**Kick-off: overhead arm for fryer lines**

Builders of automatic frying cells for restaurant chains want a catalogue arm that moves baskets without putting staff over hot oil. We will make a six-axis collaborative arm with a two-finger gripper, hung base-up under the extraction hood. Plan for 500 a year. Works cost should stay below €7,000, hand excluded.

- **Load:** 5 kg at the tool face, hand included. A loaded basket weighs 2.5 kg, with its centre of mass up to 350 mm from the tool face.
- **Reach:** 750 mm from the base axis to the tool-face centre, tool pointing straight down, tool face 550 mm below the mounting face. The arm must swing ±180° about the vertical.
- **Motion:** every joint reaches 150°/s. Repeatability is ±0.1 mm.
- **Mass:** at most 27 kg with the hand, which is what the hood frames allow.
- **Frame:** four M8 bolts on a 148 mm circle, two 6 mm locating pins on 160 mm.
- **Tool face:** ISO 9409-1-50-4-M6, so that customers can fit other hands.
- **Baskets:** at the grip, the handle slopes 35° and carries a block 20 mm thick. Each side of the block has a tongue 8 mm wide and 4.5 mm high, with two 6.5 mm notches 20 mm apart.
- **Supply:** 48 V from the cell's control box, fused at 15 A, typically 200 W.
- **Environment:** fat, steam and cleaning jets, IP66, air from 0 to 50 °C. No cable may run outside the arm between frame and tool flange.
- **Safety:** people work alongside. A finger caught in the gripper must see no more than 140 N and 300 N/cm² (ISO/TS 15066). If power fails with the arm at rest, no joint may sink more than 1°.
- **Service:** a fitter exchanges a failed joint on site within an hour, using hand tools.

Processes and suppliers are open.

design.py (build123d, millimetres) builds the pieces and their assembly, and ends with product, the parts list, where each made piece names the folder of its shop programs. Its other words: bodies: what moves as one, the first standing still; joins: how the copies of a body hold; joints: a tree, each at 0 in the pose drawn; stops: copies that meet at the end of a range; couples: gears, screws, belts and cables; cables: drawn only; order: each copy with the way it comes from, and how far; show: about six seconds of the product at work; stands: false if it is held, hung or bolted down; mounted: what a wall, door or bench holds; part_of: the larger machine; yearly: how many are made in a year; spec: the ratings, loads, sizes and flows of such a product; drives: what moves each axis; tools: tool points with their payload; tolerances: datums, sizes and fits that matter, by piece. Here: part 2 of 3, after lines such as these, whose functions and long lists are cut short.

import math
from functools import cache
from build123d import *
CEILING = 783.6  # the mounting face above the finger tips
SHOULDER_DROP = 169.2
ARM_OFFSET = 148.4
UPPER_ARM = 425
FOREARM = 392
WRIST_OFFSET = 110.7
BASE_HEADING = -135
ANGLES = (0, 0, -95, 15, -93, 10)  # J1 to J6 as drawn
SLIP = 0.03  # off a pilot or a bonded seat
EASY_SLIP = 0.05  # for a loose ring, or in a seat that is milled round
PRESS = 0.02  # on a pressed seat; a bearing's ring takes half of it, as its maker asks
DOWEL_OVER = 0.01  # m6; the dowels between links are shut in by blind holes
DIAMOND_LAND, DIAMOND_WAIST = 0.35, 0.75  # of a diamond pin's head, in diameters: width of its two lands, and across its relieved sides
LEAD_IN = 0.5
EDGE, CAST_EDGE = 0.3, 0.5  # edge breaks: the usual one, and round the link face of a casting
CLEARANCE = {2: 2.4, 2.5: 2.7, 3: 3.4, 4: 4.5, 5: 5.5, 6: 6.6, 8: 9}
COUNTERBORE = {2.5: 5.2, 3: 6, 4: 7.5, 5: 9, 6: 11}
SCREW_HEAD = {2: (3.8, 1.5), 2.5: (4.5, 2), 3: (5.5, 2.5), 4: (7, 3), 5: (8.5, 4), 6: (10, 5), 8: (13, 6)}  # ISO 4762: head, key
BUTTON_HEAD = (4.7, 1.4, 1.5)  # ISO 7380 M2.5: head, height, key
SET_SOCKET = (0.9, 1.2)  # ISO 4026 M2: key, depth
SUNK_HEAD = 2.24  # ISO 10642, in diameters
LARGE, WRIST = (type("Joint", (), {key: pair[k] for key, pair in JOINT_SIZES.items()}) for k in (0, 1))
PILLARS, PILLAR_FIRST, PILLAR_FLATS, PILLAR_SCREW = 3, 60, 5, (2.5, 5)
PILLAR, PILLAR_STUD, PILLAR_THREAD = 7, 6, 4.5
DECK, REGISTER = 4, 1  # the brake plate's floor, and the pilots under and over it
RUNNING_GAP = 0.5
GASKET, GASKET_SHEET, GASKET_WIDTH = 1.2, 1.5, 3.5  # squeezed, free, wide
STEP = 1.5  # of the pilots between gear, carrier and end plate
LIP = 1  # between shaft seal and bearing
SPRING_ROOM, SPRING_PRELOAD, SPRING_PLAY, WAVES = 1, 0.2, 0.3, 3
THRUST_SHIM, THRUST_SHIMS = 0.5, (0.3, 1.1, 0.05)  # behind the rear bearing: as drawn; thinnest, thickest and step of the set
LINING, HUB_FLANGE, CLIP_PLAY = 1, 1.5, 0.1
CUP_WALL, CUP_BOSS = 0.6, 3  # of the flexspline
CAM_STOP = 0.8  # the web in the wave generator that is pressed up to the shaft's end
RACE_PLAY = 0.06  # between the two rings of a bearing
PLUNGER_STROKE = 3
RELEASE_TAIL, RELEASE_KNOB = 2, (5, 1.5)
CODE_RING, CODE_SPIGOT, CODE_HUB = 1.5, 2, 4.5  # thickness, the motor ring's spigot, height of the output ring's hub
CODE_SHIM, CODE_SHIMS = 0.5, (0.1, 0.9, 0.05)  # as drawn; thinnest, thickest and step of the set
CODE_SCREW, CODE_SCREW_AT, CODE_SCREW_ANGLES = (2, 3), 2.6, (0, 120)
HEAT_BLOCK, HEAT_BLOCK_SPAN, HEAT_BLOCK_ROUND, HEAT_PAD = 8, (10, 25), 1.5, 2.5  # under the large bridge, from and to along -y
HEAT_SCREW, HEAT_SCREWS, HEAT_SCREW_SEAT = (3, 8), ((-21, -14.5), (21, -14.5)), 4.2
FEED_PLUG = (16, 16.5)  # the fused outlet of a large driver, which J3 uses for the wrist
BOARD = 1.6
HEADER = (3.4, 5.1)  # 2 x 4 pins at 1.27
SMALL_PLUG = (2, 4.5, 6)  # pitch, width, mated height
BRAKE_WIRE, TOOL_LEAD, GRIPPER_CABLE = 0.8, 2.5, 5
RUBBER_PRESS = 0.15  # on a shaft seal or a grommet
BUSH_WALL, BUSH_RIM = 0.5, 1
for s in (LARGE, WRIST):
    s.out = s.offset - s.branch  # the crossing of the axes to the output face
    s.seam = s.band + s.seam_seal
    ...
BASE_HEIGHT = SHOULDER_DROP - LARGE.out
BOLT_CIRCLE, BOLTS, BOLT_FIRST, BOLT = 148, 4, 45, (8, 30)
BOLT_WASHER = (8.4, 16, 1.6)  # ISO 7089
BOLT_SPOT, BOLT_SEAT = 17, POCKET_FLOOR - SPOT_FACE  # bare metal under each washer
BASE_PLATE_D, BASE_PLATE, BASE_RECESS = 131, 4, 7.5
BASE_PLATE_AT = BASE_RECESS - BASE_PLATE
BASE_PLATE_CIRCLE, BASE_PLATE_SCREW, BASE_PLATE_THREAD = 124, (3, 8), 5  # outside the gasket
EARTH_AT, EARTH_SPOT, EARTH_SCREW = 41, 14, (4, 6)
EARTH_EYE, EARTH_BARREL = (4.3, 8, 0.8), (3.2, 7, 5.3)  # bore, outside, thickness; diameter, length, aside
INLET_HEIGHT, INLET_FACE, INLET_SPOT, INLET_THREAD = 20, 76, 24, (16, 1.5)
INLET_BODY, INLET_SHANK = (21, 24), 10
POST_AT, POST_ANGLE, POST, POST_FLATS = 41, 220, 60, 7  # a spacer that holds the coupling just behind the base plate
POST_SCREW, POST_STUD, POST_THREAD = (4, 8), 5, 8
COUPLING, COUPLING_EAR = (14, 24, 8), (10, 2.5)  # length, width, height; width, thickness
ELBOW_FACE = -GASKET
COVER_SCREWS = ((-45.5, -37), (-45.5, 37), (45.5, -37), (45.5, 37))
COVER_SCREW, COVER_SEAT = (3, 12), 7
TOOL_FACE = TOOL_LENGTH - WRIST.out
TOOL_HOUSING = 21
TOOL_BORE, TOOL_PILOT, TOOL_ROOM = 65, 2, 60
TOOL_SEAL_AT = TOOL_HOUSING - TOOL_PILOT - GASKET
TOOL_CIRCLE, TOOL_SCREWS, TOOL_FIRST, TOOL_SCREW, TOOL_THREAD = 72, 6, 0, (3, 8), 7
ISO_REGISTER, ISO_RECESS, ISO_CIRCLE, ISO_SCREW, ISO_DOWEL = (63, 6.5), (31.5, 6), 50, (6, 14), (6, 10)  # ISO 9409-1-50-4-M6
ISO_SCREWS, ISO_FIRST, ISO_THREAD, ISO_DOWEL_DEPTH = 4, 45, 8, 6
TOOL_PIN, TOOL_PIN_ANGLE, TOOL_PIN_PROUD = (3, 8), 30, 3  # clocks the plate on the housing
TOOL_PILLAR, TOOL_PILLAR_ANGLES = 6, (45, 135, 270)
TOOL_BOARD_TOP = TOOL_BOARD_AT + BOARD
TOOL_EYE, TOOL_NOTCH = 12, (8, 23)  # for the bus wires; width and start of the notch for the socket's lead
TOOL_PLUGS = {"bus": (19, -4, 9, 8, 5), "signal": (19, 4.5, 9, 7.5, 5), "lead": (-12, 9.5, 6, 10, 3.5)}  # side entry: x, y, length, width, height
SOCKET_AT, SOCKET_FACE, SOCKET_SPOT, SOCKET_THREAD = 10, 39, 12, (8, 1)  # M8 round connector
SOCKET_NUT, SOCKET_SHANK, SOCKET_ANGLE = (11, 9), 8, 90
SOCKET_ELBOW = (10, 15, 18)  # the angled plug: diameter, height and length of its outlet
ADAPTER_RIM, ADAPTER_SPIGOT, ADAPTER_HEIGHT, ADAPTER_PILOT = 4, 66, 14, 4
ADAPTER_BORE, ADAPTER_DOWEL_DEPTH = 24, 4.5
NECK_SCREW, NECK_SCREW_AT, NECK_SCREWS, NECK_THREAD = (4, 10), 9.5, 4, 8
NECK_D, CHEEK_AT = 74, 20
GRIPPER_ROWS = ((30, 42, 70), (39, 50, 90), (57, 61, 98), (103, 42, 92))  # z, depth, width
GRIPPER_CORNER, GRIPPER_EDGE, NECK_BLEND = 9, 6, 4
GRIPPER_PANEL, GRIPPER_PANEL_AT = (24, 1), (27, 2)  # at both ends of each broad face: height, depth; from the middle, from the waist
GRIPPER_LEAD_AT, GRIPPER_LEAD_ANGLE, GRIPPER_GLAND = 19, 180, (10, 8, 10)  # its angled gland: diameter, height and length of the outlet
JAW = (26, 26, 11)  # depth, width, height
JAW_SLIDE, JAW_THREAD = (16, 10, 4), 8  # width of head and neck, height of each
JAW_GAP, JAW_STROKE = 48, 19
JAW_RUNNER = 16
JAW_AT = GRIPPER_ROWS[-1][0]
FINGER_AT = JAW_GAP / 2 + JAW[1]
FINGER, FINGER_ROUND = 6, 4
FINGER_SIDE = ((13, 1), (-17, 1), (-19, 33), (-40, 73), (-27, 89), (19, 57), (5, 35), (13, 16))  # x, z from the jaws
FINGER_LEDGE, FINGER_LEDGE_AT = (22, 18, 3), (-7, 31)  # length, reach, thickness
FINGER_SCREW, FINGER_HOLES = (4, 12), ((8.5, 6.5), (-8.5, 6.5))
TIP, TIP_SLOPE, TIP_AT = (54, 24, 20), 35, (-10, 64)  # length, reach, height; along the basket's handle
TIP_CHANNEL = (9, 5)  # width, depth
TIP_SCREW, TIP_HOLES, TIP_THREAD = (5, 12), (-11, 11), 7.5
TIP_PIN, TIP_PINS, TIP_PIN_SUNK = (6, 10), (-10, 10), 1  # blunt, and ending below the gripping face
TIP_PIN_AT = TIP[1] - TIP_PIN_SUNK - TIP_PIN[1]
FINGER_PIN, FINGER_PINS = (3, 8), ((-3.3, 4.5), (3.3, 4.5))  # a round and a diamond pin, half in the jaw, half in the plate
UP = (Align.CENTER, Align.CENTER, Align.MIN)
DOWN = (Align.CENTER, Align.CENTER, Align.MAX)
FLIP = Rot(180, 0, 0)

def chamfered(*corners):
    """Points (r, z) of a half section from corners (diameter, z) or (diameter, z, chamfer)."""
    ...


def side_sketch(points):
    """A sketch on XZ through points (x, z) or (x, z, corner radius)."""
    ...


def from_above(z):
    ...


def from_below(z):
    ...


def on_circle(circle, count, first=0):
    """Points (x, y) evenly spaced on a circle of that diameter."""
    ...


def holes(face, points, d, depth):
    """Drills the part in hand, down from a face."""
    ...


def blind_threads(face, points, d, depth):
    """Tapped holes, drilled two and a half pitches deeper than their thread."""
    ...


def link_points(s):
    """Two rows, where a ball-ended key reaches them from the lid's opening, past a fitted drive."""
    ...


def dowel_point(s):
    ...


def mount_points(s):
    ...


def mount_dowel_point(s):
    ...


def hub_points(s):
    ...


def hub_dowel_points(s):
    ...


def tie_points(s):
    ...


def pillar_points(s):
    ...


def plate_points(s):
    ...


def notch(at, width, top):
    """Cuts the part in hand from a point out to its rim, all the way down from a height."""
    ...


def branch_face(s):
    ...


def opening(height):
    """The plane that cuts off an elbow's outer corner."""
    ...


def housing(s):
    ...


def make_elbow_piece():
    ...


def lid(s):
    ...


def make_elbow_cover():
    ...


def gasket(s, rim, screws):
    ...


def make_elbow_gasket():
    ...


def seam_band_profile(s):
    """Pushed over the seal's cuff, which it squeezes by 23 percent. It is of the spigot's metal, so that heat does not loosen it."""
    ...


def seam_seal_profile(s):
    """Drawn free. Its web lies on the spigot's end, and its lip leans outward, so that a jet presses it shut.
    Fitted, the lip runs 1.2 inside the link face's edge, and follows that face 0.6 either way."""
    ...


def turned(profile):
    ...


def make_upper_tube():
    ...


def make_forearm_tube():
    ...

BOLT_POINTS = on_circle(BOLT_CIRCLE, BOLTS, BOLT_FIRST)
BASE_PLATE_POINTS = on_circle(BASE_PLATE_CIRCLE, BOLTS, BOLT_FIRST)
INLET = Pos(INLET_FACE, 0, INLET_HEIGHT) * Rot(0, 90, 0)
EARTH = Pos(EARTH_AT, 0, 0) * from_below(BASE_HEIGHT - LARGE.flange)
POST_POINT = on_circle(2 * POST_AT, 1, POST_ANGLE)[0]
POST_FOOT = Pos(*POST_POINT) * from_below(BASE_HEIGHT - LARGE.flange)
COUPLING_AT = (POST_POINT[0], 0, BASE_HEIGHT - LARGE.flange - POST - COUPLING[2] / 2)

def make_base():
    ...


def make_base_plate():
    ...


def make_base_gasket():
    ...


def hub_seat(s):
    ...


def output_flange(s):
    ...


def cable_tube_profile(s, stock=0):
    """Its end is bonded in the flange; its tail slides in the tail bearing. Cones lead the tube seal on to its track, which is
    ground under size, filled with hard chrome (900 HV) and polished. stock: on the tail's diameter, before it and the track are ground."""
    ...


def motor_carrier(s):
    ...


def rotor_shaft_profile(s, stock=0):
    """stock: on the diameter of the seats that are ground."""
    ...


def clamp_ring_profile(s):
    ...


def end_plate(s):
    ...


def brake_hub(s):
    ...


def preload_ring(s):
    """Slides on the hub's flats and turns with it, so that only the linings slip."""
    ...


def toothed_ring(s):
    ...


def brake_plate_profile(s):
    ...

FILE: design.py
def brake_plate(s):
    """A cup on the end plate's pilot. It takes the brake pin's blow, centres the reading board and carries the driver's heat away."""
    ledge = from_above(s.reader_at)
    with BuildPart() as part:
        revolve(side_sketch(brake_plate_profile(s)), Axis.Z)
        for at in tie_points(s):
            notch(at, s.tie_pocket, s.motor_end + s.tie_screw[0] + RUNNING_GAP)
        holes(from_above(s.plate_at), [s.solenoid_at], s.solenoid_thread[0] + 2, s.plate_at - s.motor_end)
        holes(ledge, [s.solenoid_at], s.solenoid[0] + RUNNING_GAP, s.reader_at - s.plate_end)
        holes(from_above(s.plate_end), [s.solenoid_at], s.solenoid_thread[0], DECK)
        holes(ledge, plate_points(s), CLEARANCE[s.plate_screw[0]], s.reader_at - s.motor_end)
        holes(ledge, plate_points(s), COUNTERBORE[s.plate_screw[0]], s.reader_at - s.plate_seat)
        blind_threads(ledge, pillar_points(s), PILLAR_SCREW[0], PILLAR_STUD)
        notch((0, -s.lead_hole[1]), s.lead_notch, s.reader_top)
        if s is LARGE:
            holes(from_above(s.plate_end), HEAT_SCREWS, HEAT_SCREW[0], DECK)
    return part.part


def heat_outline(grow=0):
    """The sector under the large bridge, between the code rings and the reading board's ledge."""
    near, far = HEAT_BLOCK_SPAN
    with BuildSketch() as outline:
        Circle(LARGE.reader_ledge / 2 - RUNNING_GAP + grow)
        Circle(LARGE.code_ring[1] / 2 + 1.25 - grow, mode=Mode.SUBTRACT)
        with Locations((0, -(near + far) / 2)):
            Rectangle(LARGE.reader, far - near + 2 * grow, mode=Mode.INTERSECT)
        fillet(outline.vertices(), HEAT_BLOCK_ROUND + grow)
    return outline.sketch


def make_large_heat_block():
    with BuildPart() as part:
        extrude(heat_outline(), amount=HEAT_BLOCK)
        holes(from_above(HEAT_BLOCK), HEAT_SCREWS, CLEARANCE[HEAT_SCREW[0]], HEAT_BLOCK)
        holes(from_above(HEAT_BLOCK), HEAT_SCREWS, COUNTERBORE[HEAT_SCREW[0]], HEAT_BLOCK - HEAT_SCREW_SEAT)
    return part.part


def joint_board(s, outside, eye, window=None):
    """A round board with a flat for the motor's leads and a notch for the solenoid."""
    with BuildPart() as part:
        Cylinder(outside / 2, BOARD, align=UP)
        split(bisect_by=Plane.XZ.offset(s.board_flat), keep=Keep.BOTTOM)
        holes(from_above(BOARD), [(0, 0)], eye, BOARD)
        holes(from_above(BOARD), pillar_points(s), PILLAR_SCREW[0] + 0.2, BOARD)
        notch(s.solenoid_at, s.solenoid[0] + 1, BOARD)
        if window:
            extrude(window, amount=BOARD, mode=Mode.SUBTRACT)
    return part.part


def pin_hole(pitch):
    return round(0.35 * pitch + 0.2, 1)


def reader_blank(s):
    return joint_board(s, s.reader, s.tail_bearing[0] + 2 * RUNNING_GAP, heat_outline(RUNNING_GAP) if s is LARGE else None)


def driver_blank(s):
    return joint_board(s, s.board, s.board_eye)


def make_tool_board():
    """Its plugs are on the open side; the leads come up through the eye and the notch."""
    with BuildPart() as part:
        Cylinder(WRIST.board / 2, BOARD, align=UP)
        holes(from_above(BOARD), [(0, 0)], TOOL_EYE, BOARD)
        holes(from_above(BOARD), TOOL_PILLAR_POINTS, PILLAR_SCREW[0] + 0.2, BOARD)
        notch((0, TOOL_NOTCH[1]), TOOL_NOTCH[0], BOARD)
    return part.part


# ================================================================ the pieces of both joint sizes
def make_large_housing():
    return housing(LARGE)


def make_wrist_housing():
    return housing(WRIST)


def make_large_lid():
    return lid(LARGE)


def make_wrist_lid():
    return lid(WRIST)


def make_large_lid_gasket():
    return gasket(LARGE, LARGE.lid_rim, LARGE.lid_screws)


def make_wrist_lid_gasket():
    return gasket(WRIST, WRIST.lid_rim, WRIST.lid_screws)


def make_large_seam_band():
    return turned(seam_band_profile(LARGE))


def make_wrist_seam_band():
    return turned(seam_band_profile(WRIST))


def make_large_seam_seal():
    return turned(seam_seal_profile(LARGE))


def make_wrist_seam_seal():
    return turned(seam_seal_profile(WRIST))


def make_large_output_flange():
    return output_flange(LARGE)


def make_wrist_output_flange():
    return output_flange(WRIST)


def make_large_cable_tube():
    return turned(cable_tube_profile(LARGE))


def make_wrist_cable_tube():
    return turned(cable_tube_profile(WRIST))


def make_large_motor_carrier():
    return motor_carrier(LARGE)


def make_wrist_motor_carrier():
    return motor_carrier(WRIST)


def make_large_rotor_shaft():
    return turned(rotor_shaft_profile(LARGE))


def make_wrist_rotor_shaft():
    return turned(rotor_shaft_profile(WRIST))


def make_large_clamp_ring():
    return turned(clamp_ring_profile(LARGE))


def make_wrist_clamp_ring():
    return turned(clamp_ring_profile(WRIST))


def make_large_end_plate():
    return end_plate(LARGE)


def make_wrist_end_plate():
    return end_plate(WRIST)


def make_large_brake_hub():
    return brake_hub(LARGE)


def make_wrist_brake_hub():
    return brake_hub(WRIST)


def make_large_preload_ring():
    return preload_ring(LARGE)


def make_wrist_preload_ring():
    return preload_ring(WRIST)


def make_large_toothed_ring():
    return toothed_ring(LARGE)


def make_wrist_toothed_ring():
    return toothed_ring(WRIST)


def make_large_brake_plate():
    return brake_plate(LARGE)


def make_wrist_brake_plate():
    return brake_plate(WRIST)


def make_large_reading_board():
    return reader_blank(LARGE)


def make_wrist_reading_board():
    return reader_blank(WRIST)


def make_large_driver_board():
    """With the holes of its 30 A plugs; on all boards the smaller holes are left out"""
    s, pitch = LARGE, LARGE.plug[0]
    pins = [(x, s.power_row + side * pitch / 2) for x in s.bus_plugs for side in (1, -1)] + [(lane * pitch, -s.motor_plug) for lane in (-1, 0, 1)]
    with BuildPart() as part:
        add(driver_blank(s))
        holes(from_above(BOARD), pins, pin_hole(pitch), BOARD)
    return part.part


def make_wrist_driver_board():
    return driver_blank(WRIST)


# ================================================================ bought parts
# Reducer, motor, solenoid and code rings have the sizes of their class, not of one catalogue number
# A bearing is drawn as its two rings, with its balls or rollers as a ridge on the inner one
def ring(bore, outside, width, at=0):
    return turned(chamfered((bore, at), (outside, at), (outside, at + width), (bore, at + width)))


@cache
def cap_screw(d, length):
    """ISO 4762."""
    head, key = SCREW_HEAD[d]
    with BuildPart() as part:
        revolve(side_sketch(chamfered((0, -length), (d, -length, 0.12 * d), (d, 0), (head, 0), (head, d, 0.1 * d), (0, d))), Axis.Z)
        with BuildSketch(Plane.XY.offset(d)):
            RegularPolygon(key / 2, 6, major_radius=False)
        extrude(amount=-0.55 * d, mode=Mode.SUBTRACT)
    return part.part


def button_screw(d, length):
    """ISO 7380."""
    head, height, key = BUTTON_HEAD
    crown, rim = (0.2 * head, height), (head / 2, 0.15 * height)
    with BuildPart() as part:
        with BuildSketch(Plane.XZ):
            with BuildLine():
                Polyline(crown, (0, height), (0, -length), (d / 2 - EDGE, -length), (d / 2, EDGE - length), (d / 2, 0), (head / 2, 0), rim)
                RadiusArc(crown, rim, d)
            make_face()
        revolve(axis=Axis.Z)
        with BuildSketch(Plane.XY.offset(height)):
            RegularPolygon(key / 2, 6, major_radius=False)
        extrude(amount=-0.4 * d, mode=Mode.SUBTRACT)
    return part.part


def sunk_screw(d, length):
    """ISO 10642."""
    head = SUNK_HEAD * d
    with BuildPart() as part:
        revolve(side_sketch(chamfered((0, -length), (d, -length, 0.1 * d), (d, (d - head) / 2), (head, 0), (0, 0))), Axis.Z)
        with BuildSketch():
            RegularPolygon(0.625 * d / 2, 6, major_radius=False)
        extrude(amount=-0.4 * d, mode=Mode.SUBTRACT)
    return part.part


def set_screw(d, length):
    """ISO 4026."""
    key, depth = SET_SOCKET
    with BuildPart() as part:
        revolve(side_sketch(chamfered((0, -length), (d, -length, 0.12 * d), (d, 0), (0, 0))), Axis.Z)
        with BuildSketch():
            RegularPolygon(key / 2, 6, major_radius=False)
        extrude(amount=-depth, mode=Mode.SUBTRACT)
    return part.part


@cache
def dowel_pin(d, length):
    """ISO 2338 m6."""
    return turned(chamfered((0, 0), (d + DOWEL_OVER, 0, 0.1 * d), (d + DOWEL_OVER, length, 0.1 * d), (0, length)))


def diamond_pin(d, length, slip):
    """Its shank is round, m6. Its head, smaller by slip, bears on two lands along y, and is relieved along x, where the holes' distance may stray."""
    shank, head = d + DOWEL_OVER, d - slip
    land, waist = DIAMOND_LAND * d / 2, DIAMOND_WAIST * d / 2
    edge = math.sqrt(d**2 / 4 - land**2)
    with BuildPart() as part:
        revolve(side_sketch(chamfered((0, 0), (shank, 0, 0.1 * d), (shank, length / 2), (head, length / 2), (head, length, 0.1 * d), (0, length))), Axis.Z)
        with BuildSketch(Plane.XY.offset(length / 2)):
            Polygon((waist, 0), (2 * land - waist, -2 * edge), (d, -d), (d, d), (2 * land - waist, 2 * edge), align=None)
            mirror(about=Plane.YZ)
        extrude(amount=length, mode=Mode.SUBTRACT)
    return part.part


def roller_track(s, d):
    """The vee that the crossed rollers fill, on a race of diameter d."""
    middle, half = (s.output + s.mount) / 2, (s.mount - s.output) / 5
    return (d, middle - half), (d + 2 * half, middle), (d, middle + half)


def output_bearing_outer(s):
    race, front, flange = s.rollers + RACE_PLAY, s.output + RUNNING_GAP, s.mount - s.mount_flange
    with BuildPart() as part:
        revolve(side_sketch(chamfered((race, front), (s.case, front), (s.case, flange), (s.bore - EASY_SLIP, flange), (s.bore - EASY_SLIP, s.mount, LEAD_IN), (race, s.mount),
                                  *roller_track(s, race)[::-1])), Axis.Z)
        holes(from_above(s.mount), mount_points(s), CLEARANCE[s.mount_screw[0]], s.mount_flange)
        holes(from_above(s.mount), mount_dowel_point(s), *s.dowel_hole)
    return part.part


def output_bearing_inner(s):
    recess, floor, back = s.hub_pilot[0], s.hub_seal_at + s.hub_gland, s.mount - RUNNING_GAP
    dowel_depth = s.hub_dowel[1] / 2 + RUNNING_GAP
    with BuildPart() as part:
        revolve(side_sketch(chamfered((recess, s.output, EDGE), (s.rollers, s.output), *roller_track(s, s.rollers), (s.rollers, back), (s.shaft_bore, back),
                                  (s.shaft_bore, floor), (recess, floor))), Axis.Z)
        holes(from_above(s.output + s.hub_thread), hub_points(s), s.hub_screw[0], s.hub_thread)
        holes(from_above(s.output + dowel_depth), hub_dowel_points(s), s.hub_dowel[0] + SLIP, dowel_depth)
    return part.part


def circular_spline(s):
    teeth, start = s.pitch_circle + 0.2, s.cup_end - s.gear_face
    with BuildPart() as part:
        revolve(side_sketch(chamfered((s.gear_room, s.mount), (s.case, s.mount), (s.case, s.gear_end, EDGE), (s.gear_pilot, s.gear_end, EDGE), (s.gear_pilot, s.cup_end),
                                  (teeth, s.cup_end), (teeth, start), (s.gear_room, start))), Axis.Z)
        holes(from_above(s.gear_end), tie_points(s), s.tie_screw[0], s.gear_face + 3)
    return part.part


def flexspline(s):
    foot, inside = s.mount - RUNNING_GAP, s.pitch_circle - 2 * CUP_WALL
    floor = foot + CUP_BOSS
    return turned(chamfered((s.shaft_bore, foot), (s.hub_circle + 2 * s.hub_screw[0], foot), (s.hub_circle + 2 * s.hub_screw[0], floor - CUP_WALL), (s.pitch_circle, floor - CUP_WALL, EDGE),
                            (s.pitch_circle, s.cup_end), (inside, s.cup_end), (inside, floor), (s.shaft_bore, floor)))


def wave_generator(s):
    """The oval cam in its thin bearing, with a seat for the tube seal in its hub; drawn as the circle that it sweeps"""
    outside, dish, start = s.pitch_circle - 2 * CUP_WALL - 0.2, s.boss + 3, s.cup_end - s.gear_face
    (_, seal, width), web = s.tube_seal, s.shaft_at - CAM_STOP
    return turned(chamfered((s.cam_seat, s.shaft_at), (s.shaft_bore, s.shaft_at), (s.shaft_bore, web), (seal, web), (seal, web - width, EDGE), (s.shoulder, web - width),
                            (s.shoulder, start), (outside, start, EDGE), (outside, s.cup_end, EDGE), (dish, s.cup_end), (dish, s.cam_end), (s.cam_seat, s.cam_end, EDGE)))


# Rated torque asks 15.3 kPa of the large motor's air gap, within the 16 that a shut motor gives for long.
def stator(s):
    (bore, outside, stack), (depth, width, overhang) = s.stator, s.coil
    with BuildPart() as coil:
        with Locations((bore / 2 + STEP + depth / 2, 0, s.stack_at + stack / 2)):
            Box(depth, width, stack + 2 * overhang)
        chamfer(coil.edges().filter_by(Axis.X), overhang / 2)
    with BuildPart() as part:
        add(ring(bore, outside - SLIP, stack, s.stack_at))
        with PolarLocations(0, s.slots, 90):
            add(coil.part)
    return part.part


def rotor(s):
    with BuildPart() as part:
        add(ring(*s.rotor, s.stator[2], s.stack_at))
        if s is LARGE:
            for face, depth in zip((from_below(s.stack_at), from_above(s.stack_end)), s.rotor_dish):
                holes(face, [(0, 0)], s.boss, depth)
        with Locations((0, 0, s.stack_at)), PolarLocations(s.rotor[1] / 2, s.poles):
            Box(4, 1, s.stator[2], align=UP, mode=Mode.SUBTRACT)  # the gaps between the magnets
    return part.part


def shaft_seal(shaft, outside, width):
    return turned(chamfered((outside - 2, 0), (outside + RUBBER_PRESS, 0), (outside + RUBBER_PRESS, width, EDGE), (shaft + 1.5, width), (shaft - EDGE, LIP),
                            (shaft + 2, 0.5), (shaft + 3, width - 1), (outside - 2, width - 1)))


def wave_spring(bore, outside, strip, room, turns=1):
    """One turn is a closed washer; more are one strip, coiled wave in wave. Drawn a little higher than its room, not at its free height"""
    closed, steps = turns == 1, 6 * WAVES
    lead = 0 if closed else strip + SLIP
    rise = (room + SPRING_PRELOAD - strip - lead * (turns - 0.5 / WAVES)) / 2
    heights = [lead * k / steps + rise * (1 - math.cos(2 * math.pi * WAVES * k / steps)) for k in range(turns * steps + (not closed))]
    rims = [Edge.make_spline([Vector(*on_circle(d, steps)[k % steps], z) for k, z in enumerate(heights)], periodic=closed) for d in (bore, outside)]
    return Solid.extrude(Face.make_surface_from_curves(*rims), (0, 0, strip))


def ball_ring(seat, track, width):
    """A ring of a ball bearing. The balls are drawn as a ridge on the inner ring, which runs in the outer ring's groove"""
    return turned(chamfered((seat, 0), (track, 0), (track, width / 3), (track + width / 3, width / 2), (track, 2 * width / 3), (track, width), (seat, width)))


def bearing_ring(s, seat, play=0):
    return ball_ring(seat, s.inner_ring + play, s.bearing[2])


def tail_bearing_ring(s, seat, play=0):
    return ball_ring(seat, s.tail_inner_ring + play, s.tail_bearing[2])


def bearing_spring(s):
    return wave_spring(s.spring_bore, s.spring_pocket - SPRING_PLAY, s.spring[0], SPRING_ROOM)


def thrust_shim(s):
    return ring(*s.thrust_shim, THRUST_SHIM)


def brake_spring(s):
    return wave_spring(s.barrel[0] + 0.5, s.lining - 2, *s.brake_spring[:2], s.brake_turns)


def brake_lining(s):
    return ring(s.barrel[0] + EDGE, s.lining, LINING)


def brake_clip(s):
    """A retaining ring without ears, which runs in balance."""
    groove, thickness = s.brake_clip
    with BuildPart() as part:
        add(ring(groove, s.lining - 4, thickness))
        notch((0, groove / 4), 1, thickness)
    return part.part


def heat_pad():
    with BuildPart() as part:
        extrude(heat_outline(), amount=HEAT_PAD)
    return part.part


def solenoid_body(s):
    (d, length), thread, nose, tail = s.solenoid, s.solenoid_thread[0], s.plate_at, RELEASE_TAIL + EDGE
    guide, chamber, seat, top = s.plunger + RACE_PLAY, s.plunger + 2.4, s.plate_end + 3, s.plate_end + length
    return turned(chamfered((guide, nose), (thread, nose, EDGE), (thread, s.plate_end), (d, s.plate_end), (d, top, LEAD_IN), (tail, top), (tail, top - 3), (chamber, top - 3), (chamber, seat), (guide, seat)))


def solenoid_plunger(s):
    """Its tail ends in a knob: with the lid off, a hand lifts the pin and the joint can be moved without power."""
    shoulder, top, (knob, height) = s.plate_end + 3 + PLUNGER_STROKE, s.plate_end + s.solenoid[1], RELEASE_KNOB
    neck = top + PLUNGER_STROKE + RUNNING_GAP
    return turned(chamfered((0, s.plate_at), (s.plunger, s.plate_at, EDGE), (s.plunger, shoulder), (s.plunger + 2, shoulder), (s.plunger + 2, top - 3),
                            (RELEASE_TAIL, top - 3), (RELEASE_TAIL, neck), (knob, neck), (knob, neck + height, LEAD_IN), (0, neck + height)))


# Two nonius rings face the reading board, one from each side. Their fine poles' field dies away within 2 mm, so neither reaches the other's sensor.
# Each air gap is set on the built drive, to 0.05, so no length of the stack before it counts.
def motor_code_ring(s):
    """Bonded into the brake hub, on a shim that is chosen by a depth gauge from the brake plate's ledge and the height of the board's sensor."""
    (bore, outside), spigot, seat = s.code_ring, s.tail_seat - SLIP, s.hub_end + CODE_SHIM
    foot, face = seat - CODE_SPIGOT, seat + CODE_RING
    return turned(chamfered((spigot - 2, foot), (spigot, foot), (spigot, seat), (outside, seat), (outside, face), (bore, face), (bore, seat), (spigot - 2, seat)))


def code_shim(s):
    return ring(s.tail_bearing[1], s.code_shim, CODE_SHIM, s.hub_end)


def code_screw_faces(s):
    return [Rot(0, 0, angle) * Pos(s.code_hub / 2, 0, s.output_code_at + CODE_SCREW_AT) * Rot(0, 90, 0) for angle in CODE_SCREW_ANGLES]


def output_code_ring(s):
    """Slides down the cable tube on to a feeler gauge over its sensor. Two set screws (0.08 N m) lock it there, and free it for service."""
    bore, outside, back, top = s.tail_bearing[0], s.code_ring[1], s.output_code_at + CODE_RING, s.output_code_at + CODE_HUB
    with BuildPart() as part:
        revolve(side_sketch(chamfered((bore, s.output_code_at, EDGE), (outside, s.output_code_at), (outside, back), (s.code_hub, back), (s.code_hub, top, EDGE), (bore, top))), Axis.Z)
        for face in code_screw_faces(s):
            holes(face, [(0, 0)], CODE_SCREW[0], s.code_hub / 2)
    return part.part


def lead_bush(s):
    hole, foot, top = s.lead_hole[0], s.carrier_end + EDGE, s.motor_end + BUSH_WALL
    bore, rim = hole - 2 * BUSH_WALL, hole + 2 * BUSH_RIM
    return turned(chamfered((bore, foot), (hole - SLIP, foot), (hole - SLIP, s.motor_end), (rim, s.motor_end), (rim, top), (bore, top, EDGE)))


def cable_bush(s):
    """Lines the cable tube, in which the wires twist."""
    hole, mouth = s.tube[0], -s.pilot[1]
    bore, rim = hole - 2 * BUSH_WALL, hole + 2 * BUSH_RIM
    return turned(chamfered((bore, mouth - BUSH_WALL, EDGE), (rim, mouth - BUSH_WALL), (rim, mouth), (hole - SLIP, mouth), (hole - SLIP, s.tube_end), (bore, s.tube_end)))


def wire_grip(s, hole):
    """A slit grommet with its rim on z = 0 and a bead below. One at each end of a cable tube keeps the twist from the plugs."""
    neck, bead, rim = hole + RUBBER_PRESS, hole + 4 * RUBBER_PRESS, hole + 2 * BUSH_RIM
    with BuildPart() as part:
        revolve(side_sketch(chamfered((0, BUSH_RIM), (rim, BUSH_RIM, EDGE), (rim, 0), (neck, 0), (neck, -BOARD), (bead, -BOARD), (hole - 1, -BOARD - BUSH_RIM), (0, -BOARD - BUSH_RIM))), Axis.Z)
        with BuildSketch():
            SlotCenterToCenter(0.6 * s.tube[0], s.bus_wire, rotation=90)
        extrude(amount=BOARD + BUSH_RIM, both=True, mode=Mode.SUBTRACT)
    return part.part


def pillar(height, stud, d=PILLAR_SCREW[0], flats=PILLAR_FLATS, thread=PILLAR_THREAD):
    """A hexagon standoff with a stud below and a tapped hole above."""
    with BuildPart() as part:
        with BuildSketch():
            RegularPolygon(flats / 2, 6, major_radius=False)
        extrude(amount=height)
        Cylinder(d / 2, stud, align=DOWN)
        holes(from_above(height), [(0, 0)], d, thread)
    return part.part


def make_earth_lug():
    d, length, aside = EARTH_BARREL
    with BuildPart() as part:
        add(ring(*EARTH_EYE))
        with Locations((0, aside)):
            Cylinder(d / 2, length, align=UP)
    return part.part


def o_ring(bore, cord):
    with BuildPart() as part:
        Torus((bore + cord) / 2, cord / 2)
    return part.part


def plug(ways, pitch, width, height):
    """An upright header with its keyed, latched plug in it; the row lies along y. Its solder tails are left out"""
    with BuildPart() as part:
        Box(width, (ways + 0.6) * pitch, 0.65 * height, align=UP)
        Box(width - 1.6, (ways + 0.6) * pitch - 1.6, height, align=UP)
        with Locations((0.8 - width / 2, 0, 0)):
            Box(1.6, pitch, 0.9 * height, align=UP)
    return part.part


def make_base_coupling():
    """The end of J1's harness section, with the two plugs of the base socket's pigtails in it; its ear is screwed to the post."""
    (length, _, height), (ear, thickness) = COUPLING, COUPLING_EAR
    with BuildPart() as part:
        Box(*COUPLING)
        with BuildSketch(Plane.XY.offset(height / 2)):
            SlotCenterPoint((0, POST_POINT[1] / 2), (0, POST_POINT[1]), ear)
        extrude(amount=-thickness)
        holes(from_above(height / 2), [(0, POST_POINT[1])], CLEARANCE[POST_SCREW[0]], thickness)
        for row, ways, size in ((LARGE.power_row, 2, LARGE.plug), (LARGE.signal_row, 3, SMALL_PLUG)):
            with Locations(Pos(length / 2, row) * Rot(0, 90, 0)):
                add(plug(ways, *size))
    return part.part


def tool_plug(use):
    """A side-entry header with its plug in it, which faces the middle of the board."""
    x, y, *size = TOOL_PLUGS[use]
    with BuildPart() as part:
        with Locations((x, y, TOOL_BOARD_TOP)):
            Box(*size, align=UP)
    return part.part


def round_socket(thread, shank, d, height):
    """A panel socket on z = 0 with its plug's fluted nut screwed on."""
    with BuildPart() as part:
        revolve(side_sketch(chamfered((0, -shank), (thread, -shank, LEAD_IN), (thread, 0), (d, 0), (d, height, LEAD_IN), (0, height))), Axis.Z)
        with Locations((0, 0, 2)), PolarLocations(d / 2, 12):
            Cylinder(d / 25, height, align=UP, mode=Mode.SUBTRACT)
    return part.part


def angled_outlet(d, height, length):
    """A moulded elbow on z = 0 that lets its cable out along -x."""
    with BuildPart() as part:
        Cylinder(d / 2, height + d / 2, align=UP)
        fillet(part.edges().sort_by(Axis.Z)[-1], LEAD_IN)
        with Locations(Pos(0, 0, height) * Rot(0, -90, 0)):
            Cone(d / 2 - 1, GRIPPER_CABLE / 2 + BUSH_WALL, length, align=UP)
    return part.part


def make_base_socket():
    """It comes wired. Its pigtails' plugs (12.5 across corners) and earth lug pass the 14.5 hole one after the other,
    turn freely with it while it is screwed in, and are connected afterwards through the open base."""
    d, length = INLET_BODY
    with BuildPart() as part:
        add(round_socket(INLET_THREAD[0], INLET_SHANK, d, length / 2))
        with Locations((0, 0, length / 2)):
            Cone(0.85 * d / 2, 0.6 * d / 2, length / 2, align=UP)
    return part.part


def make_tool_socket():
    """With the gripper's angled plug, which points along the tool. The crimped ends of its own lead are clicked into their plug once it is seated."""
    (d, height, length), nut = SOCKET_ELBOW, SOCKET_NUT[1]
    with BuildPart() as part:
        add(round_socket(SOCKET_THREAD[0], SOCKET_SHANK, *SOCKET_NUT))
        with Locations((0, 0, nut)):
            add(angled_outlet(d, height - nut, length))
    return part.part


# ================================================================ tool flange
TOOL_POINTS = on_circle(TOOL_CIRCLE, TOOL_SCREWS, TOOL_FIRST)
TOOL_PIN_POINT = on_circle(TOOL_CIRCLE, 1, TOOL_PIN_ANGLE)
ISO_POINTS = on_circle(ISO_CIRCLE, ISO_SCREWS, ISO_FIRST)
ISO_DOWEL_POINT = [(-ISO_CIRCLE / 2, 0)]
TOOL_PILLAR_POINTS = [on_circle(WRIST.link_circle, 1, angle)[0] for angle in TOOL_PILLAR_ANGLES]
SOCKET = Rot(0, 0, SOCKET_ANGLE) * Pos(SOCKET_FACE, 0, SOCKET_AT) * Rot(0, 90, 0)
TOOL_LINK = FLIP * Rot(0, 0, SOCKET_ANGLE)
TOOL_SHOULDER = TOOL_FACE - ISO_REGISTER[1]
TOOL_SCREW_SEAT = TOOL_SHOULDER - TOOL_SCREW[0]


def tool_housing_profile():
    s = WRIST
    return chamfered((s.pilot[0], 0, LEAD_IN), (s.outside, 0, EDGE), (s.outside, TOOL_HOUSING, EDGE), (TOOL_BORE, TOOL_HOUSING, EDGE),
                     (TOOL_BORE, TOOL_SEAL_AT), (TOOL_ROOM, TOOL_SEAL_AT), (TOOL_ROOM, s.flange), (s.pilot[0], s.flange))

def make_tool_housing():
    s = WRIST
    with BuildPart() as part:
        revolve(side_sketch(tool_housing_profile()), Axis.Z)
        holes(TOOL_LINK, link_points(s), CLEARANCE[s.link_screw[0]], s.flange)
        holes(TOOL_LINK, dowel_point(s), *s.dowel_hole)
        holes(from_above(s.flange), TOOL_PILLAR_POINTS, PILLAR_SCREW[0], s.flange)
        blind_threads(from_above(TOOL_HOUSING), TOOL_POINTS, TOOL_SCREW[0], TOOL_THREAD)
        holes(from_above(TOOL_HOUSING), TOOL_PIN_POINT, TOOL_PIN[0], TOOL_PIN[1] - TOOL_PIN_PROUD)
        holes(SOCKET * FLIP, [(0, 0)], SOCKET_SPOT, 2)
        holes(SOCKET, [(0, 0)], SOCKET_THREAD[0], SOCKET_FACE / 4)
    return part.part


def tool_plate_profile():
    back, pilot, register = TOOL_HOUSING - TOOL_PILOT, TOOL_BORE - SLIP, ISO_REGISTER[0] - SLIP
    recess, floor = ISO_RECESS[0], TOOL_FACE - ISO_RECESS[1]
    return chamfered((0, back), (pilot, back, LEAD_IN), (pilot, TOOL_HOUSING), (WRIST.outside, TOOL_HOUSING, EDGE), (WRIST.outside, TOOL_SHOULDER, EDGE),
                     (register, TOOL_SHOULDER), (register, TOOL_FACE, LEAD_IN), (recess, TOOL_FACE, LEAD_IN), (recess, floor), (0, floor))


def make_tool_plate():
    with BuildPart() as part:
        revolve(side_sketch(tool_plate_profile()), Axis.Z)
        holes(from_above(TOOL_SHOULDER), TOOL_POINTS, CLEARANCE[TOOL_SCREW[0]], TOOL_SHOULDER - TOOL_HOUSING)
        holes(from_above(TOOL_SHOULDER), TOOL_POINTS, COUNTERBORE[TOOL_SCREW[0]], TOOL_SCREW[0])
        holes(from_above(TOOL_HOUSING + TOOL_PIN_PROUD + EDGE), TOOL_PIN_POINT, TOOL_PIN[0] + EASY_SLIP, TOOL_PIN_PROUD + EDGE)
        blind_threads(from_above(TOOL_FACE), ISO_POINTS, ISO_SCREW[0], ISO_THREAD)
        holes(from_above(TOOL_FACE), ISO_DOWEL_POINT, ISO_DOWEL[0], ISO_DOWEL_DEPTH)
    return part.part


# ================================================================ hand
NECK_FACES = [Rot(0, 0, 360 * k / NECK_SCREWS) * Pos(ADAPTER_SPIGOT / 2, 0, NECK_SCREW_AT) * Rot(0, 90, 0) for k in range(NECK_SCREWS)]
ADAPTER_SEAT = ADAPTER_HEIGHT - ISO_SCREW[0] - LEAD_IN
NECK_SEAT = (NECK_D - ADAPTER_SPIGOT) / 2 - EDGE
GRIPPER_LEAD = Rot(0, 0, GRIPPER_LEAD_ANGLE) * Pos(NECK_D / 2 - 2, 0, GRIPPER_LEAD_AT) * Rot(0, 90, 90)
TIP_PLACE = Pos(TIP_AT[0], 0, TIP_AT[1]) * Rot(0, TIP_SLOPE, 0)
TIP_POINTS = [(along, 0) for along in TIP_HOLES]
TIP_PIN_POINTS = [(along, 0) for along in TIP_PINS]
FINGER_TIP_POINTS = [(at.X, at.Z) for at in ((TIP_PLACE * Pos(along, 0, 0)).position for along in TIP_HOLES)]


def adapter_profile():
    pilot, spigot, bore = ISO_RECESS[0] - SLIP, ADAPTER_SPIGOT - SLIP, ADAPTER_BORE
    return chamfered((bore, -ADAPTER_PILOT, EDGE), (pilot, -ADAPTER_PILOT, LEAD_IN), (pilot, 0), (NECK_D, 0, LEAD_IN), (NECK_D, ADAPTER_RIM, EDGE),
                     (spigot, ADAPTER_RIM), (spigot, ADAPTER_HEIGHT, LEAD_IN), (bore, ADAPTER_HEIGHT, EDGE))


def make_gripper_adapter():
    with BuildPart() as part:
        revolve(side_sketch(adapter_profile()), Axis.Z)
        holes(from_above(ADAPTER_HEIGHT), ISO_POINTS, CLEARANCE[ISO_SCREW[0]], ADAPTER_HEIGHT)
        holes(from_above(ADAPTER_HEIGHT), ISO_POINTS, COUNTERBORE[ISO_SCREW[0]], ADAPTER_HEIGHT - ADAPTER_SEAT)
        holes(from_below(0), ISO_DOWEL_POINT, ISO_DOWEL[0] + 0.1, ADAPTER_DOWEL_DEPTH)
        for face in NECK_FACES:
            blind_threads(face, [(0, 0)], NECK_SCREW[0], NECK_THREAD)
    return part.part


def jaw_slide(length, play=0):
    """The T that a jaw runs in, along y."""
    head, neck, height = JAW_SLIDE
    with BuildPart() as part:
        with BuildSketch(Plane.XZ):
            with Locations((0, -height / 2)):
                Rectangle(neck + 2 * play, height)
            with Locations((0, -1.5 * height)):
                Rectangle(head + 2 * play, height + 2 * play)
        extrude(amount=length / 2, both=True)
    return part.part


def gripper_panels():
    """The two sunk panels of a broad face, which run out round its corners."""
    (waist, depth, width), (end, end_depth, _) = GRIPPER_ROWS[-2:]
    (height, sunk), (aside, below) = GRIPPER_PANEL, GRIPPER_PANEL_AT
    face = Plane(origin=(depth / 2, 0, waist), x_dir=(0, 1, 0), z_dir=(end - waist, 0, (depth - end_depth) / 2))
    with BuildPart() as panels:
        with BuildSketch(face):
            with Locations((width / 2, below + height / 2), (-width / 2, below + height / 2)):
                RectangleRounded(width - 2 * aside, height, GRIPPER_EDGE)
        extrude(amount=sunk, both=True)
    return panels.part


def make_gripper_body():
    with BuildPart() as part:
        for z, depth, width in GRIPPER_ROWS:
            with BuildSketch(Plane.XY.offset(z)):
                RectangleRounded(depth, width, GRIPPER_CORNER)
        loft(ruled=True)
        fillet(part.edges().filter_by(Plane.XY).filter_by_position(Axis.Z, 0, JAW_AT - 1), GRIPPER_EDGE)
        with BuildPart():
            waist, depth, _ = GRIPPER_ROWS[-2]
            with Locations((0, 0, ADAPTER_RIM)):
                Cylinder(NECK_D / 2, waist - ADAPTER_RIM, align=UP)
            cheek = [(NECK_D / 2 + 1, 0), (NECK_D / 2 + 1, CHEEK_AT), (depth / 2 - EDGE, waist)]
            extrude(side_sketch([*cheek, *[(-x, z) for x, z in reversed(cheek)]]), amount=NECK_D, both=True, mode=Mode.INTERSECT)
        round_the_neck = part.edges().filter_by(GeomType.BSPLINE).filter_by(lambda edge: abs(math.hypot(*tuple(edge @ 0.5)[:2]) - NECK_D / 2) < 0.01)
        fillet(round_the_neck, NECK_BLEND)
        with PolarLocations(0, 2):
            add(gripper_panels(), mode=Mode.SUBTRACT)
        holes(from_below(ADAPTER_RIM), [(0, 0)], ADAPTER_SPIGOT, ADAPTER_HEIGHT - ADAPTER_RIM + RUNNING_GAP)
        for face in NECK_FACES:
            holes(face * Pos(0, 0, NECK_SEAT), [(0, 0)], CLEARANCE[NECK_SCREW[0]], 2 * NECK_SEAT)
            with Locations(face * Pos(0, 0, NECK_SEAT - SUNK_HEAD * NECK_SCREW[0] / 2)):
                Cone(0, 2 * NECK_SEAT, 2 * NECK_SEAT, align=UP, mode=Mode.SUBTRACT)
        with Locations(GRIPPER_LEAD):
            add(angled_outlet(*GRIPPER_GLAND))
        with Locations(*[(0, side * (JAW_GAP + JAW_RUNNER - JAW_STROKE) / 2, JAW_AT) for side in (1, -1)]):
            add(jaw_slide(JAW_RUNNER + JAW_STROKE, SLIP), mode=Mode.SUBTRACT)
    return part.part


def make_gripper_jaw():
    with BuildPart() as part:
        Box(*JAW, align=UP)
        fillet(part.edges().filter_by(Axis.X).group_by(Axis.Z)[-1].sort_by(Axis.Y)[0], GRIPPER_EDGE)
        with Locations((0, (JAW_RUNNER - JAW[1]) / 2)):
            add(jaw_slide(JAW_RUNNER))
        holes(Pos(0, JAW[1] / 2, 0) * Rot(-90, 0, 0), [(x, -z) for x, z in FINGER_HOLES], FINGER_SCREW[0], JAW_THREAD)
        holes(Pos(0, JAW[1] / 2, 0) * Rot(-90, 0, 0), [(x, -z) for x, z in FINGER_PINS], FINGER_PIN[0] + PRESS, FINGER_PIN[1] / 2 + RUNNING_GAP)
    return part.part


def finger_outline():
    with BuildSketch() as outline:
        Polygon(*reversed(FINGER_SIDE), align=None)
        fillet(outline.vertices(), FINGER_ROUND)
    return outline.sketch


def make_finger_plate():
    with BuildPart() as part:
        extrude(finger_outline(), amount=FINGER)
        holes(from_above(FINGER), FINGER_HOLES, CLEARANCE[FINGER_SCREW[0]], FINGER)
        holes(from_above(FINGER), FINGER_PINS, FINGER_PIN[0] - PRESS, FINGER)  # 0.012 to 0.028 tight on an m6 pin
        holes(from_above(FINGER), FINGER_TIP_POINTS, CLEARANCE[TIP_SCREW[0]], FINGER)
    return part.part


def make_finger_ledge():
    """Lies over the basket's handle, and keeps the basket from tipping."""
    length, reach, thickness = FINGER_LEDGE
    with BuildPart() as part:
        with BuildSketch() as outline:
            Rectangle(length, reach, align=(Align.CENTER, Align.MAX))
            fillet(outline.vertices().group_by(Axis.Y)[0], FINGER_ROUND)
        extrude(amount=thickness)
    return part.part


def make_finger_tip():
    """Lies with its back on z = 0. Its two flat rails grip the block on the basket's handle; the block's tongue enters the channel, and the
    tongue's notches take the pins. Nothing stands out of the gripping face, and the two faces stop 14 apart: 140 N on a finger across one rail is 190 N/cm2,
    under the 300 of ISO/TS 15066."""
    (length, reach, height), (width, depth) = TIP, TIP_CHANNEL
    with BuildPart() as part:
        with BuildSketch():
            RectangleRounded(length, height, FINGER_ROUND)
        extrude(amount=reach)
        with Locations((0, 0, reach)):
            Box(length, width, depth, align=DOWN, mode=Mode.SUBTRACT)
        chamfer(part.edges().filter_by(Axis.X).group_by(Axis.Z)[-1].filter_by_position(Axis.Y, -width / 2 - EDGE, width / 2 + EDGE), LEAD_IN)
        blind_threads(from_below(0), TIP_POINTS, TIP_SCREW[0], TIP_THREAD)
        holes(from_above(reach), TIP_PIN_POINTS, TIP_PIN[0] - PRESS, reach - TIP_PIN_AT)
    return part.part


# ================================================================ where the links stand
def next_wrist(before, angle):
    """A wrist housing, whose branch sits on the output before it."""
    return before * Pos(0, 0, -WRIST_OFFSET) * Rot(0, 0, angle) * Rot(0, -90, 0)


BASE = Pos(0, 0, CEILING) * FLIP * Rot(0, 0, BASE_HEADING)
J1 = BASE * Pos(0, 0, SHOULDER_DROP) * Rot(0, 0, ANGLES[0])
J2 = J1 * Pos(ARM_OFFSET, 0, 0) * Rot(0, 90, 0) * Rot(0, 0, 180 + ANGLES[1])
J3 = J2 * Pos(UPPER_ARM, 0, 0) * Rot(0, 0, 180)
ELBOW = J3 * Pos(0, 0, -ARM_OFFSET) * Rot(0, 0, 180 + ANGLES[2]) * FLIP
J4 = ELBOW * Pos(FOREARM, 0, 0) * Rot(0, 0, 180)
J5 = next_wrist(J4, 180 + ANGLES[3])
J6 = next_wrist(J5, ANGLES[4])
TOOL = J6 * Pos(0, 0, -WRIST.out) * Rot(0, 0, ANGLES[5]) * FLIP
HAND = TOOL * Pos(0, 0, TOOL_FACE)
HOUSINGS = (J1, J2, J3, J4, J5, J6)
SIZES = (LARGE, LARGE, LARGE, WRIST, WRIST, WRIST)
DRIVES = [place * Pos(0, 0, -s.out) for place, s in zip(HOUSINGS, SIZES)]
# Link faces, z toward the spigot: first the three that outputs are screwed to, then those of the tubes.
LINK_FACES = {
    LARGE: [BASE * from_above(BASE_HEIGHT), J1 * branch_face(LARGE), ELBOW * from_below(-LARGE.branch), *[place * branch_face(LARGE) for place in (J2, J3, ELBOW)]],
    WRIST: [J5 * branch_face(WRIST), J6 * branch_face(WRIST), TOOL * TOOL_LINK, J4 * branch_face(WRIST)],
}
OUTPUTS = LINK_FACES[LARGE][:3] + LINK_FACES[WRIST][:3]
TUBE_MOUTHS = [place * Rot(0, 0, turn) * from_below(-s.pilot[1] - BUSH_WALL) for place, s, turn in zip(OUTPUTS, SIZES, (0, 0, 0, 0, 0, SOCKET_ANGLE))]
LIDS = [place * opening(s.lid_face + GASKET).location for place, s in zip(HOUSINGS, SIZES)]
COVER = ELBOW * opening(ELBOW_FACE + GASKET).location
JAWS = [HAND * Pos(0, side * (JAW_GAP + JAW[1]) / 2, JAW_AT) * Rot(0, 0, 90 - 90 * side) for side in (1, -1)]
JAW_FACES = [jaw * Pos(0, JAW[1] / 2, 0) * Rot(90, 0, 0) for jaw in JAWS]  # where the fingers sit, z into the jaw
FINGERS = [HAND * Pos(0, side * FINGER_AT, JAW_AT) for side in (1, -1)]
TIPS = [place * TIP_PLACE * Rot(90 * side, 0, 0) for place, side in zip(FINGERS, (1, -1))]


def of_size(s, places):
    return [place for place, size in zip(places, SIZES) if size is s]


def spread(places, points, z=0, turn=Location()):
    """A place at each point, at height z, in each of those frames."""
    return [place * Pos(x, y, z) * turn for place in places for x, y in points]


def copies(part, places):
    return [place * part for place in places]


def in_drives(s, part, points=((0, 0),), z=0, turn=Location()):
    return copies(part, spread(of_size(s, DRIVES), points, z, turn))


def in_outputs(s, part, points=((0, 0),), z=0, turn=Location()):
    return copies(part, spread(of_size(s, OUTPUTS), points, z, turn))


if __name__ == "__main__":
    L, W = LARGE, WRIST
    assembly = Compound(children=[
        BASE * make_base(),  # Base-1
        BASE * from_above(BASE_RECESS) * make_base_gasket(),  # Base gasket-1
        BASE * from_above(BASE_PLATE_AT) * make_base_plate(),  # Base plate-1
        *copies(cap_screw(*BASE_PLATE_SCREW), spread([BASE], BASE_PLATE_POINTS, BASE_PLATE_AT, FLIP)),  # Base plate screw
        *copies(ring(*BOLT_WASHER), spread([BASE], BOLT_POINTS, BOLT_SEAT)),  # Ceiling washer
        *copies(cap_screw(*BOLT), spread([BASE], BOLT_POINTS, BOLT_SEAT + BOLT_WASHER[2])),  # Ceiling bolt
        BASE * INLET * make_base_socket(),  # Base socket-1
        BASE * POST_FOOT * pillar(POST, POST_STUD, POST_SCREW[0], POST_FLATS, POST_THREAD),  # Coupling post-1
        BASE * Pos(COUPLING_AT) * make_base_coupling(),  # Base coupling-1
        BASE * POST_FOOT * from_above(POST + COUPLING_EAR[1]) * cap_screw(*POST_SCREW),  # Coupling screw-1
        BASE * EARTH * make_earth_lug(),  # Earth lug-1
        BASE * EARTH * from_above(EARTH_EYE[2]) * cap_screw(*EARTH_SCREW),  # Earth screw-1
        LINK_FACES[L][3] * make_upper_tube(),  # Upper tube-1
        LINK_FACES[L][5] * make_forearm_tube(),  # Forearm tube-1
        ELBOW * make_elbow_piece(),  # Elbow piece-1
        COVER * from_above(-GASKET) * make_elbow_gasket(),  # Elbow gasket-1
        COVER * make_elbow_cover(),  # Elbow cover-1
        *copies(cap_screw(*COVER_SCREW), spread([COVER], COVER_SCREWS, COVER_SEAT)),  # Cover screw
        *copies(make_large_housing(), of_size(L, HOUSINGS)),  # Large housing
        *copies(make_large_lid(), of_size(L, LIDS)),  # Large lid
        *copies(make_large_lid_gasket(), spread(of_size(L, LIDS), [(0, 0)], -GASKET)),  # Large lid gasket
        *copies(cap_screw(*L.lid_screw), spread(of_size(L, LIDS), L.lid_screws, L.lid_seat)),  # Large lid screw
        *copies(make_large_seam_band(), LINK_FACES[L]),  # Large seam band
        *copies(make_large_seam_seal(), LINK_FACES[L]),  # Large seam seal
        *copies(cap_screw(*L.link_screw), spread(LINK_FACES[L], link_points(L), -L.flange, FLIP)),  # Large link screw
        *copies(dowel_pin(*L.dowel), spread(LINK_FACES[L], dowel_point(L), -L.dowel_proud)),  # Large dowel
        *in_drives(L, output_bearing_outer(L)),  # Large output bearing outer ring
        *in_outputs(L, output_bearing_inner(L)),  # Large output bearing inner ring
        *in_drives(L, circular_spline(L)),  # Large circular spline
        *in_outputs(L, flexspline(L)),  # Large flexspline
        *in_drives(L, wave_generator(L)),  # Large wave generator
        *in_drives(L, cap_screw(*L.mount_screw), mount_points(L), L.mount - L.mount_flange, FLIP),  # Large mount screw
        *in_drives(L, dowel_pin(*L.dowel), mount_dowel_point(L), L.mount - L.dowel_proud),  # Large mount dowel
        *in_outputs(L, make_large_output_flange()),  # Large output flange
        *in_outputs(L, cap_screw(*L.hub_screw), hub_points(L), hub_seat(L), FLIP),  # Large hub screw
        *in_outputs(L, diamond_pin(*L.hub_dowel, SLIP), hub_dowel_points(L), L.output - L.hub_dowel[1] / 2, Rot(0, 0, L.hub_dowel_angle)),  # Large hub dowel
        *in_outputs(L, o_ring(*L.hub_seal), z=L.hub_seal_at + L.hub_gland / 2),  # Large hub seal
        *in_outputs(L, make_large_cable_tube()),  # Large cable tube
        *in_outputs(L, cable_bush(L)),  # Large cable bush
        *copies(wire_grip(L, L.sleeve_bore), of_size(L, TUBE_MOUTHS)),  # Large tube grommet
        *in_drives(L, make_large_motor_carrier()),  # Large motor carrier
        *in_drives(L, o_ring(*L.carrier_seal), z=L.gear_end + L.carrier_gland / 2),  # Large carrier seal
        *in_drives(L, shaft_seal(*L.shaft_seal), z=L.seal_at),  # Large shaft seal
        *in_drives(L, shaft_seal(*L.tube_seal), z=L.tube_seal_at),  # Large tube seal
        *in_drives(L, bearing_ring(L, L.bearing[1], RACE_PLAY), z=L.front_bearing_at),  # Large front bearing outer ring
        *in_drives(L, bearing_ring(L, L.bearing[0]), z=L.front_bearing_at),  # Large front bearing inner ring
        *in_drives(L, stator(L)),  # Large stator
        *in_drives(L, rotor(L)),  # Large rotor
        *in_drives(L, make_large_rotor_shaft()),  # Large rotor shaft
        *in_drives(L, make_large_clamp_ring()),  # Large clamp ring
        *in_drives(L, bearing_ring(L, L.bearing[1], RACE_PLAY), z=L.rear_bearing_at),  # Large rear bearing outer ring
        *in_drives(L, bearing_ring(L, L.bearing[0]), z=L.rear_bearing_at),  # Large rear bearing inner ring
        *in_drives(L, thrust_shim(L), z=L.spring_at),  # Large thrust shim
        *in_drives(L, bearing_spring(L), z=L.shim_end),  # Large wave spring
        *in_drives(L, make_large_end_plate()),  # Large end plate
        *in_drives(L, lead_bush(L), [(0, -L.lead_hole[1])]),  # Large lead bush
        *in_drives(L, cap_screw(*L.tie_screw), tie_points(L), L.motor_end),  # Large tie screw
        *in_drives(L, make_large_brake_hub()),  # Large brake hub
        *in_drives(L, make_large_preload_ring()),  # Large preload ring
        *in_drives(L, make_large_toothed_ring()),  # Large toothed ring
        *in_drives(L, brake_lining(L), z=L.toothed_at - LINING),  # Large front lining
        *in_drives(L, brake_lining(L), z=L.brake_end),  # Large rear lining
        *in_drives(L, brake_spring(L), z=L.clip_end),  # Large brake spring
        *in_drives(L, brake_clip(L), z=L.clip_at),  # Large brake clip
        *in_drives(L, tail_bearing_ring(L, L.tail_bearing[1], RACE_PLAY), z=L.tail_at),  # Large tail bearing outer ring
        *in_outputs(L, tail_bearing_ring(L, L.tail_bearing[0]), z=L.tail_at),  # Large tail bearing inner ring
        *in_drives(L, code_shim(L)),  # Large code shim
        *in_drives(L, motor_code_ring(L)),  # Large motor code ring
        *in_drives(L, output_code_ring(L)),  # Large output code ring
        *copies(set_screw(*CODE_SCREW), [drive * face for drive in of_size(L, DRIVES) for face in code_screw_faces(L)]),  # Large code screw
        *in_drives(L, make_large_brake_plate()),  # Large brake plate
        *in_drives(L, cap_screw(*L.plate_screw), plate_points(L), L.plate_seat),  # Large plate screw
        *in_drives(L, solenoid_body(L), [L.solenoid_at]),  # Large brake solenoid
        *in_drives(L, solenoid_plunger(L), [L.solenoid_at]),  # Large brake plunger
        *in_drives(L, make_large_heat_block(), z=L.plate_end),  # Large heat block
        *in_drives(L, cap_screw(*HEAT_SCREW), HEAT_SCREWS, L.plate_end + HEAT_SCREW_SEAT),  # Large block screw
        *in_drives(L, heat_pad(), z=L.plate_end + HEAT_BLOCK),  # Large thermal pad
        *in_drives(L, make_large_reading_board(), z=L.reader_at),  # Large reading board
        *in_drives(L, Box(*HEADER, PILLAR, align=UP), [L.header], L.reader_top),  # Large stacking header
        *in_drives(L, pillar(PILLAR, PILLAR_STUD), pillar_points(L), L.reader_top),  # Large pillar
        *in_drives(L, make_large_driver_board(), z=L.driver_at),  # Large driver board
        *in_drives(L, plug(2, *L.plug), [(x, L.power_row) for x in L.bus_plugs], L.driver_top),  # Large bus plug
        *in_drives(L, plug(3, *SMALL_PLUG), [(x, L.signal_row) for x in L.bus_plugs], L.driver_top),  # Large signal plug
        *in_drives(L, plug(2, *W.plug), [FEED_PLUG], L.driver_top),  # Large feed plug
        *in_drives(L, plug(3, *L.plug), [(0, -L.motor_plug)], L.driver_top, Rot(0, 0, -90)),  # Large motor plug
        *in_drives(L, plug(2, *SMALL_PLUG), [L.brake_plug], L.driver_top),  # Large brake plug
        *in_drives(L, cap_screw(*PILLAR_SCREW), pillar_points(L), L.driver_top),  # Large board screw
        *in_drives(L, wire_grip(L, L.board_eye), z=L.driver_top),  # Large board grommet
        *copies(make_wrist_housing(), of_size(W, HOUSINGS)),  # Wrist housing
        *copies(make_wrist_lid(), of_size(W, LIDS)),  # Wrist lid
        *copies(make_wrist_lid_gasket(), spread(of_size(W, LIDS), [(0, 0)], -GASKET)),  # Wrist lid gasket
        *copies(button_screw(*W.lid_screw), spread(of_size(W, LIDS), W.lid_screws, W.lid_seat)),  # Wrist lid screw
        *copies(make_wrist_seam_band(), LINK_FACES[W]),  # Wrist seam band
        *copies(make_wrist_seam_seal(), LINK_FACES[W]),  # Wrist seam seal
        *copies(cap_screw(*W.link_screw), spread(LINK_FACES[W], link_points(W), -W.flange, FLIP)),  # Wrist link screw
        *copies(dowel_pin(*W.dowel), spread(LINK_FACES[W], dowel_point(W), -W.dowel_proud)),  # Wrist dowel
        *in_drives(W, output_bearing_outer(W)),  # Wrist output bearing outer ring
        *in_outputs(W, output_bearing_inner(W)),  # Wrist output bearing inner ring
        *in_drives(W, circular_spline(W)),  # Wrist circular spline
        *in_outputs(W, flexspline(W)),  # Wrist flexspline
        *in_drives(W, wave_generator(W)),  # Wrist wave generator
        *in_drives(W, cap_screw(*W.mount_screw), mount_points(W), W.mount - W.mount_flange, FLIP),  # Wrist mount screw
        *in_drives(W, dowel_pin(*W.dowel), mount_dowel_point(W), W.mount - W.dowel_proud),  # Wrist mount dowel
        *in_outputs(W, make_wrist_output_flange()),  # Wrist output flange
        *in_outputs(W, cap_screw(*W.hub_screw), hub_points(W), hub_seat(W), FLIP),  # Wrist hub screw
        *in_outputs(W, diamond_pin(*W.hub_dowel, SLIP), hub_dowel_points(W), W.output - W.hub_dowel[1] / 2, Rot(0, 0, W.hub_dowel_angle)),  # Wrist hub dowel
        *in_outputs(W, o_ring(*W.hub_seal), z=W.hub_seal_at + W.hub_gland / 2),  # Wrist hub seal
        *in_outputs(W, make_wrist_cable_tube()),  # Wrist cable tube
        *in_outputs(W, cable_bush(W)),  # Wrist cable bush
        *copies(wire_grip(W, W.sleeve_bore), of_size(W, TUBE_MOUTHS)),  # Wrist tube grommet
        *in_drives(W, make_wrist_motor_carrier()),  # Wrist motor carrier
        *in_drives(W, o_ring(*W.carrier_seal), z=W.gear_end + W.carrier_gland / 2),  # Wrist carrier seal
        *in_drives(W, shaft_seal(*W.shaft_seal), z=W.seal_at),  # Wrist shaft seal
        *in_drives(W, shaft_seal(*W.tube_seal), z=W.tube_seal_at),  # Wrist tube seal
        *in_drives(W, bearing_ring(W, W.bearing[1], RACE_PLAY), z=W.front_bearing_at),  # Wrist front bearing outer ring
        *in_drives(W, bearing_ring(W, W.bearing[0]), z=W.front_bearing_at),  # Wrist front bearing inner ring
        *in_drives(W, stator(W)),  # Wrist stator
        *in_drives(W, rotor(W)),  # Wrist rotor
        *in_drives(W, make_wrist_rotor_shaft()),  # Wrist rotor shaft
        *in_drives(W, make_wrist_clamp_ring()),  # Wrist clamp ring
        *in_drives(W, bearing_ring(W, W.bearing[1], RACE_PLAY), z=W.rear_bearing_at),  # Wrist rear bearing outer ring
        *in_drives(W, bearing_ring(W, W.bearing[0]), z=W.rear_bearing_at),  # Wrist rear bearing inner ring
        *in_drives(W, thrust_shim(W), z=W.spring_at),  # Wrist thrust shim
        *in_drives(W, bearing_spring(W), z=W.shim_end),  # Wrist wave spring
        *in_drives(W, make_wrist_end_plate()),  # Wrist end plate
        *in_drives(W, lead_bush(W), [(0, -W.lead_hole[1])]),  # Wrist lead bush
        *in_drives(W, cap_screw(*W.tie_screw), tie_points(W), W.motor_end),  # Wrist tie screw
        *in_drives(W, make_wrist_brake_hub()),  # Wrist brake hub
        *in_drives(W, make_wrist_preload_ring()),  # Wrist preload ring
        *in_drives(W, make_wrist_toothed_ring()),  # Wrist toothed ring
        *in_drives(W, brake_lining(W), z=W.toothed_at - LINING),  # Wrist front lining
        *in_drives(W, brake_lining(W), z=W.brake_end),  # Wrist rear lining
        *in_drives(W, brake_spring(W), z=W.clip_end),  # Wrist brake spring
        *in_drives(W, brake_clip(W), z=W.clip_at),  # Wrist brake clip
        *in_drives(W, tail_bearing_ring(W, W.tail_bearing[1], RACE_PLAY), z=W.tail_at),  # Wrist tail bearing outer ring
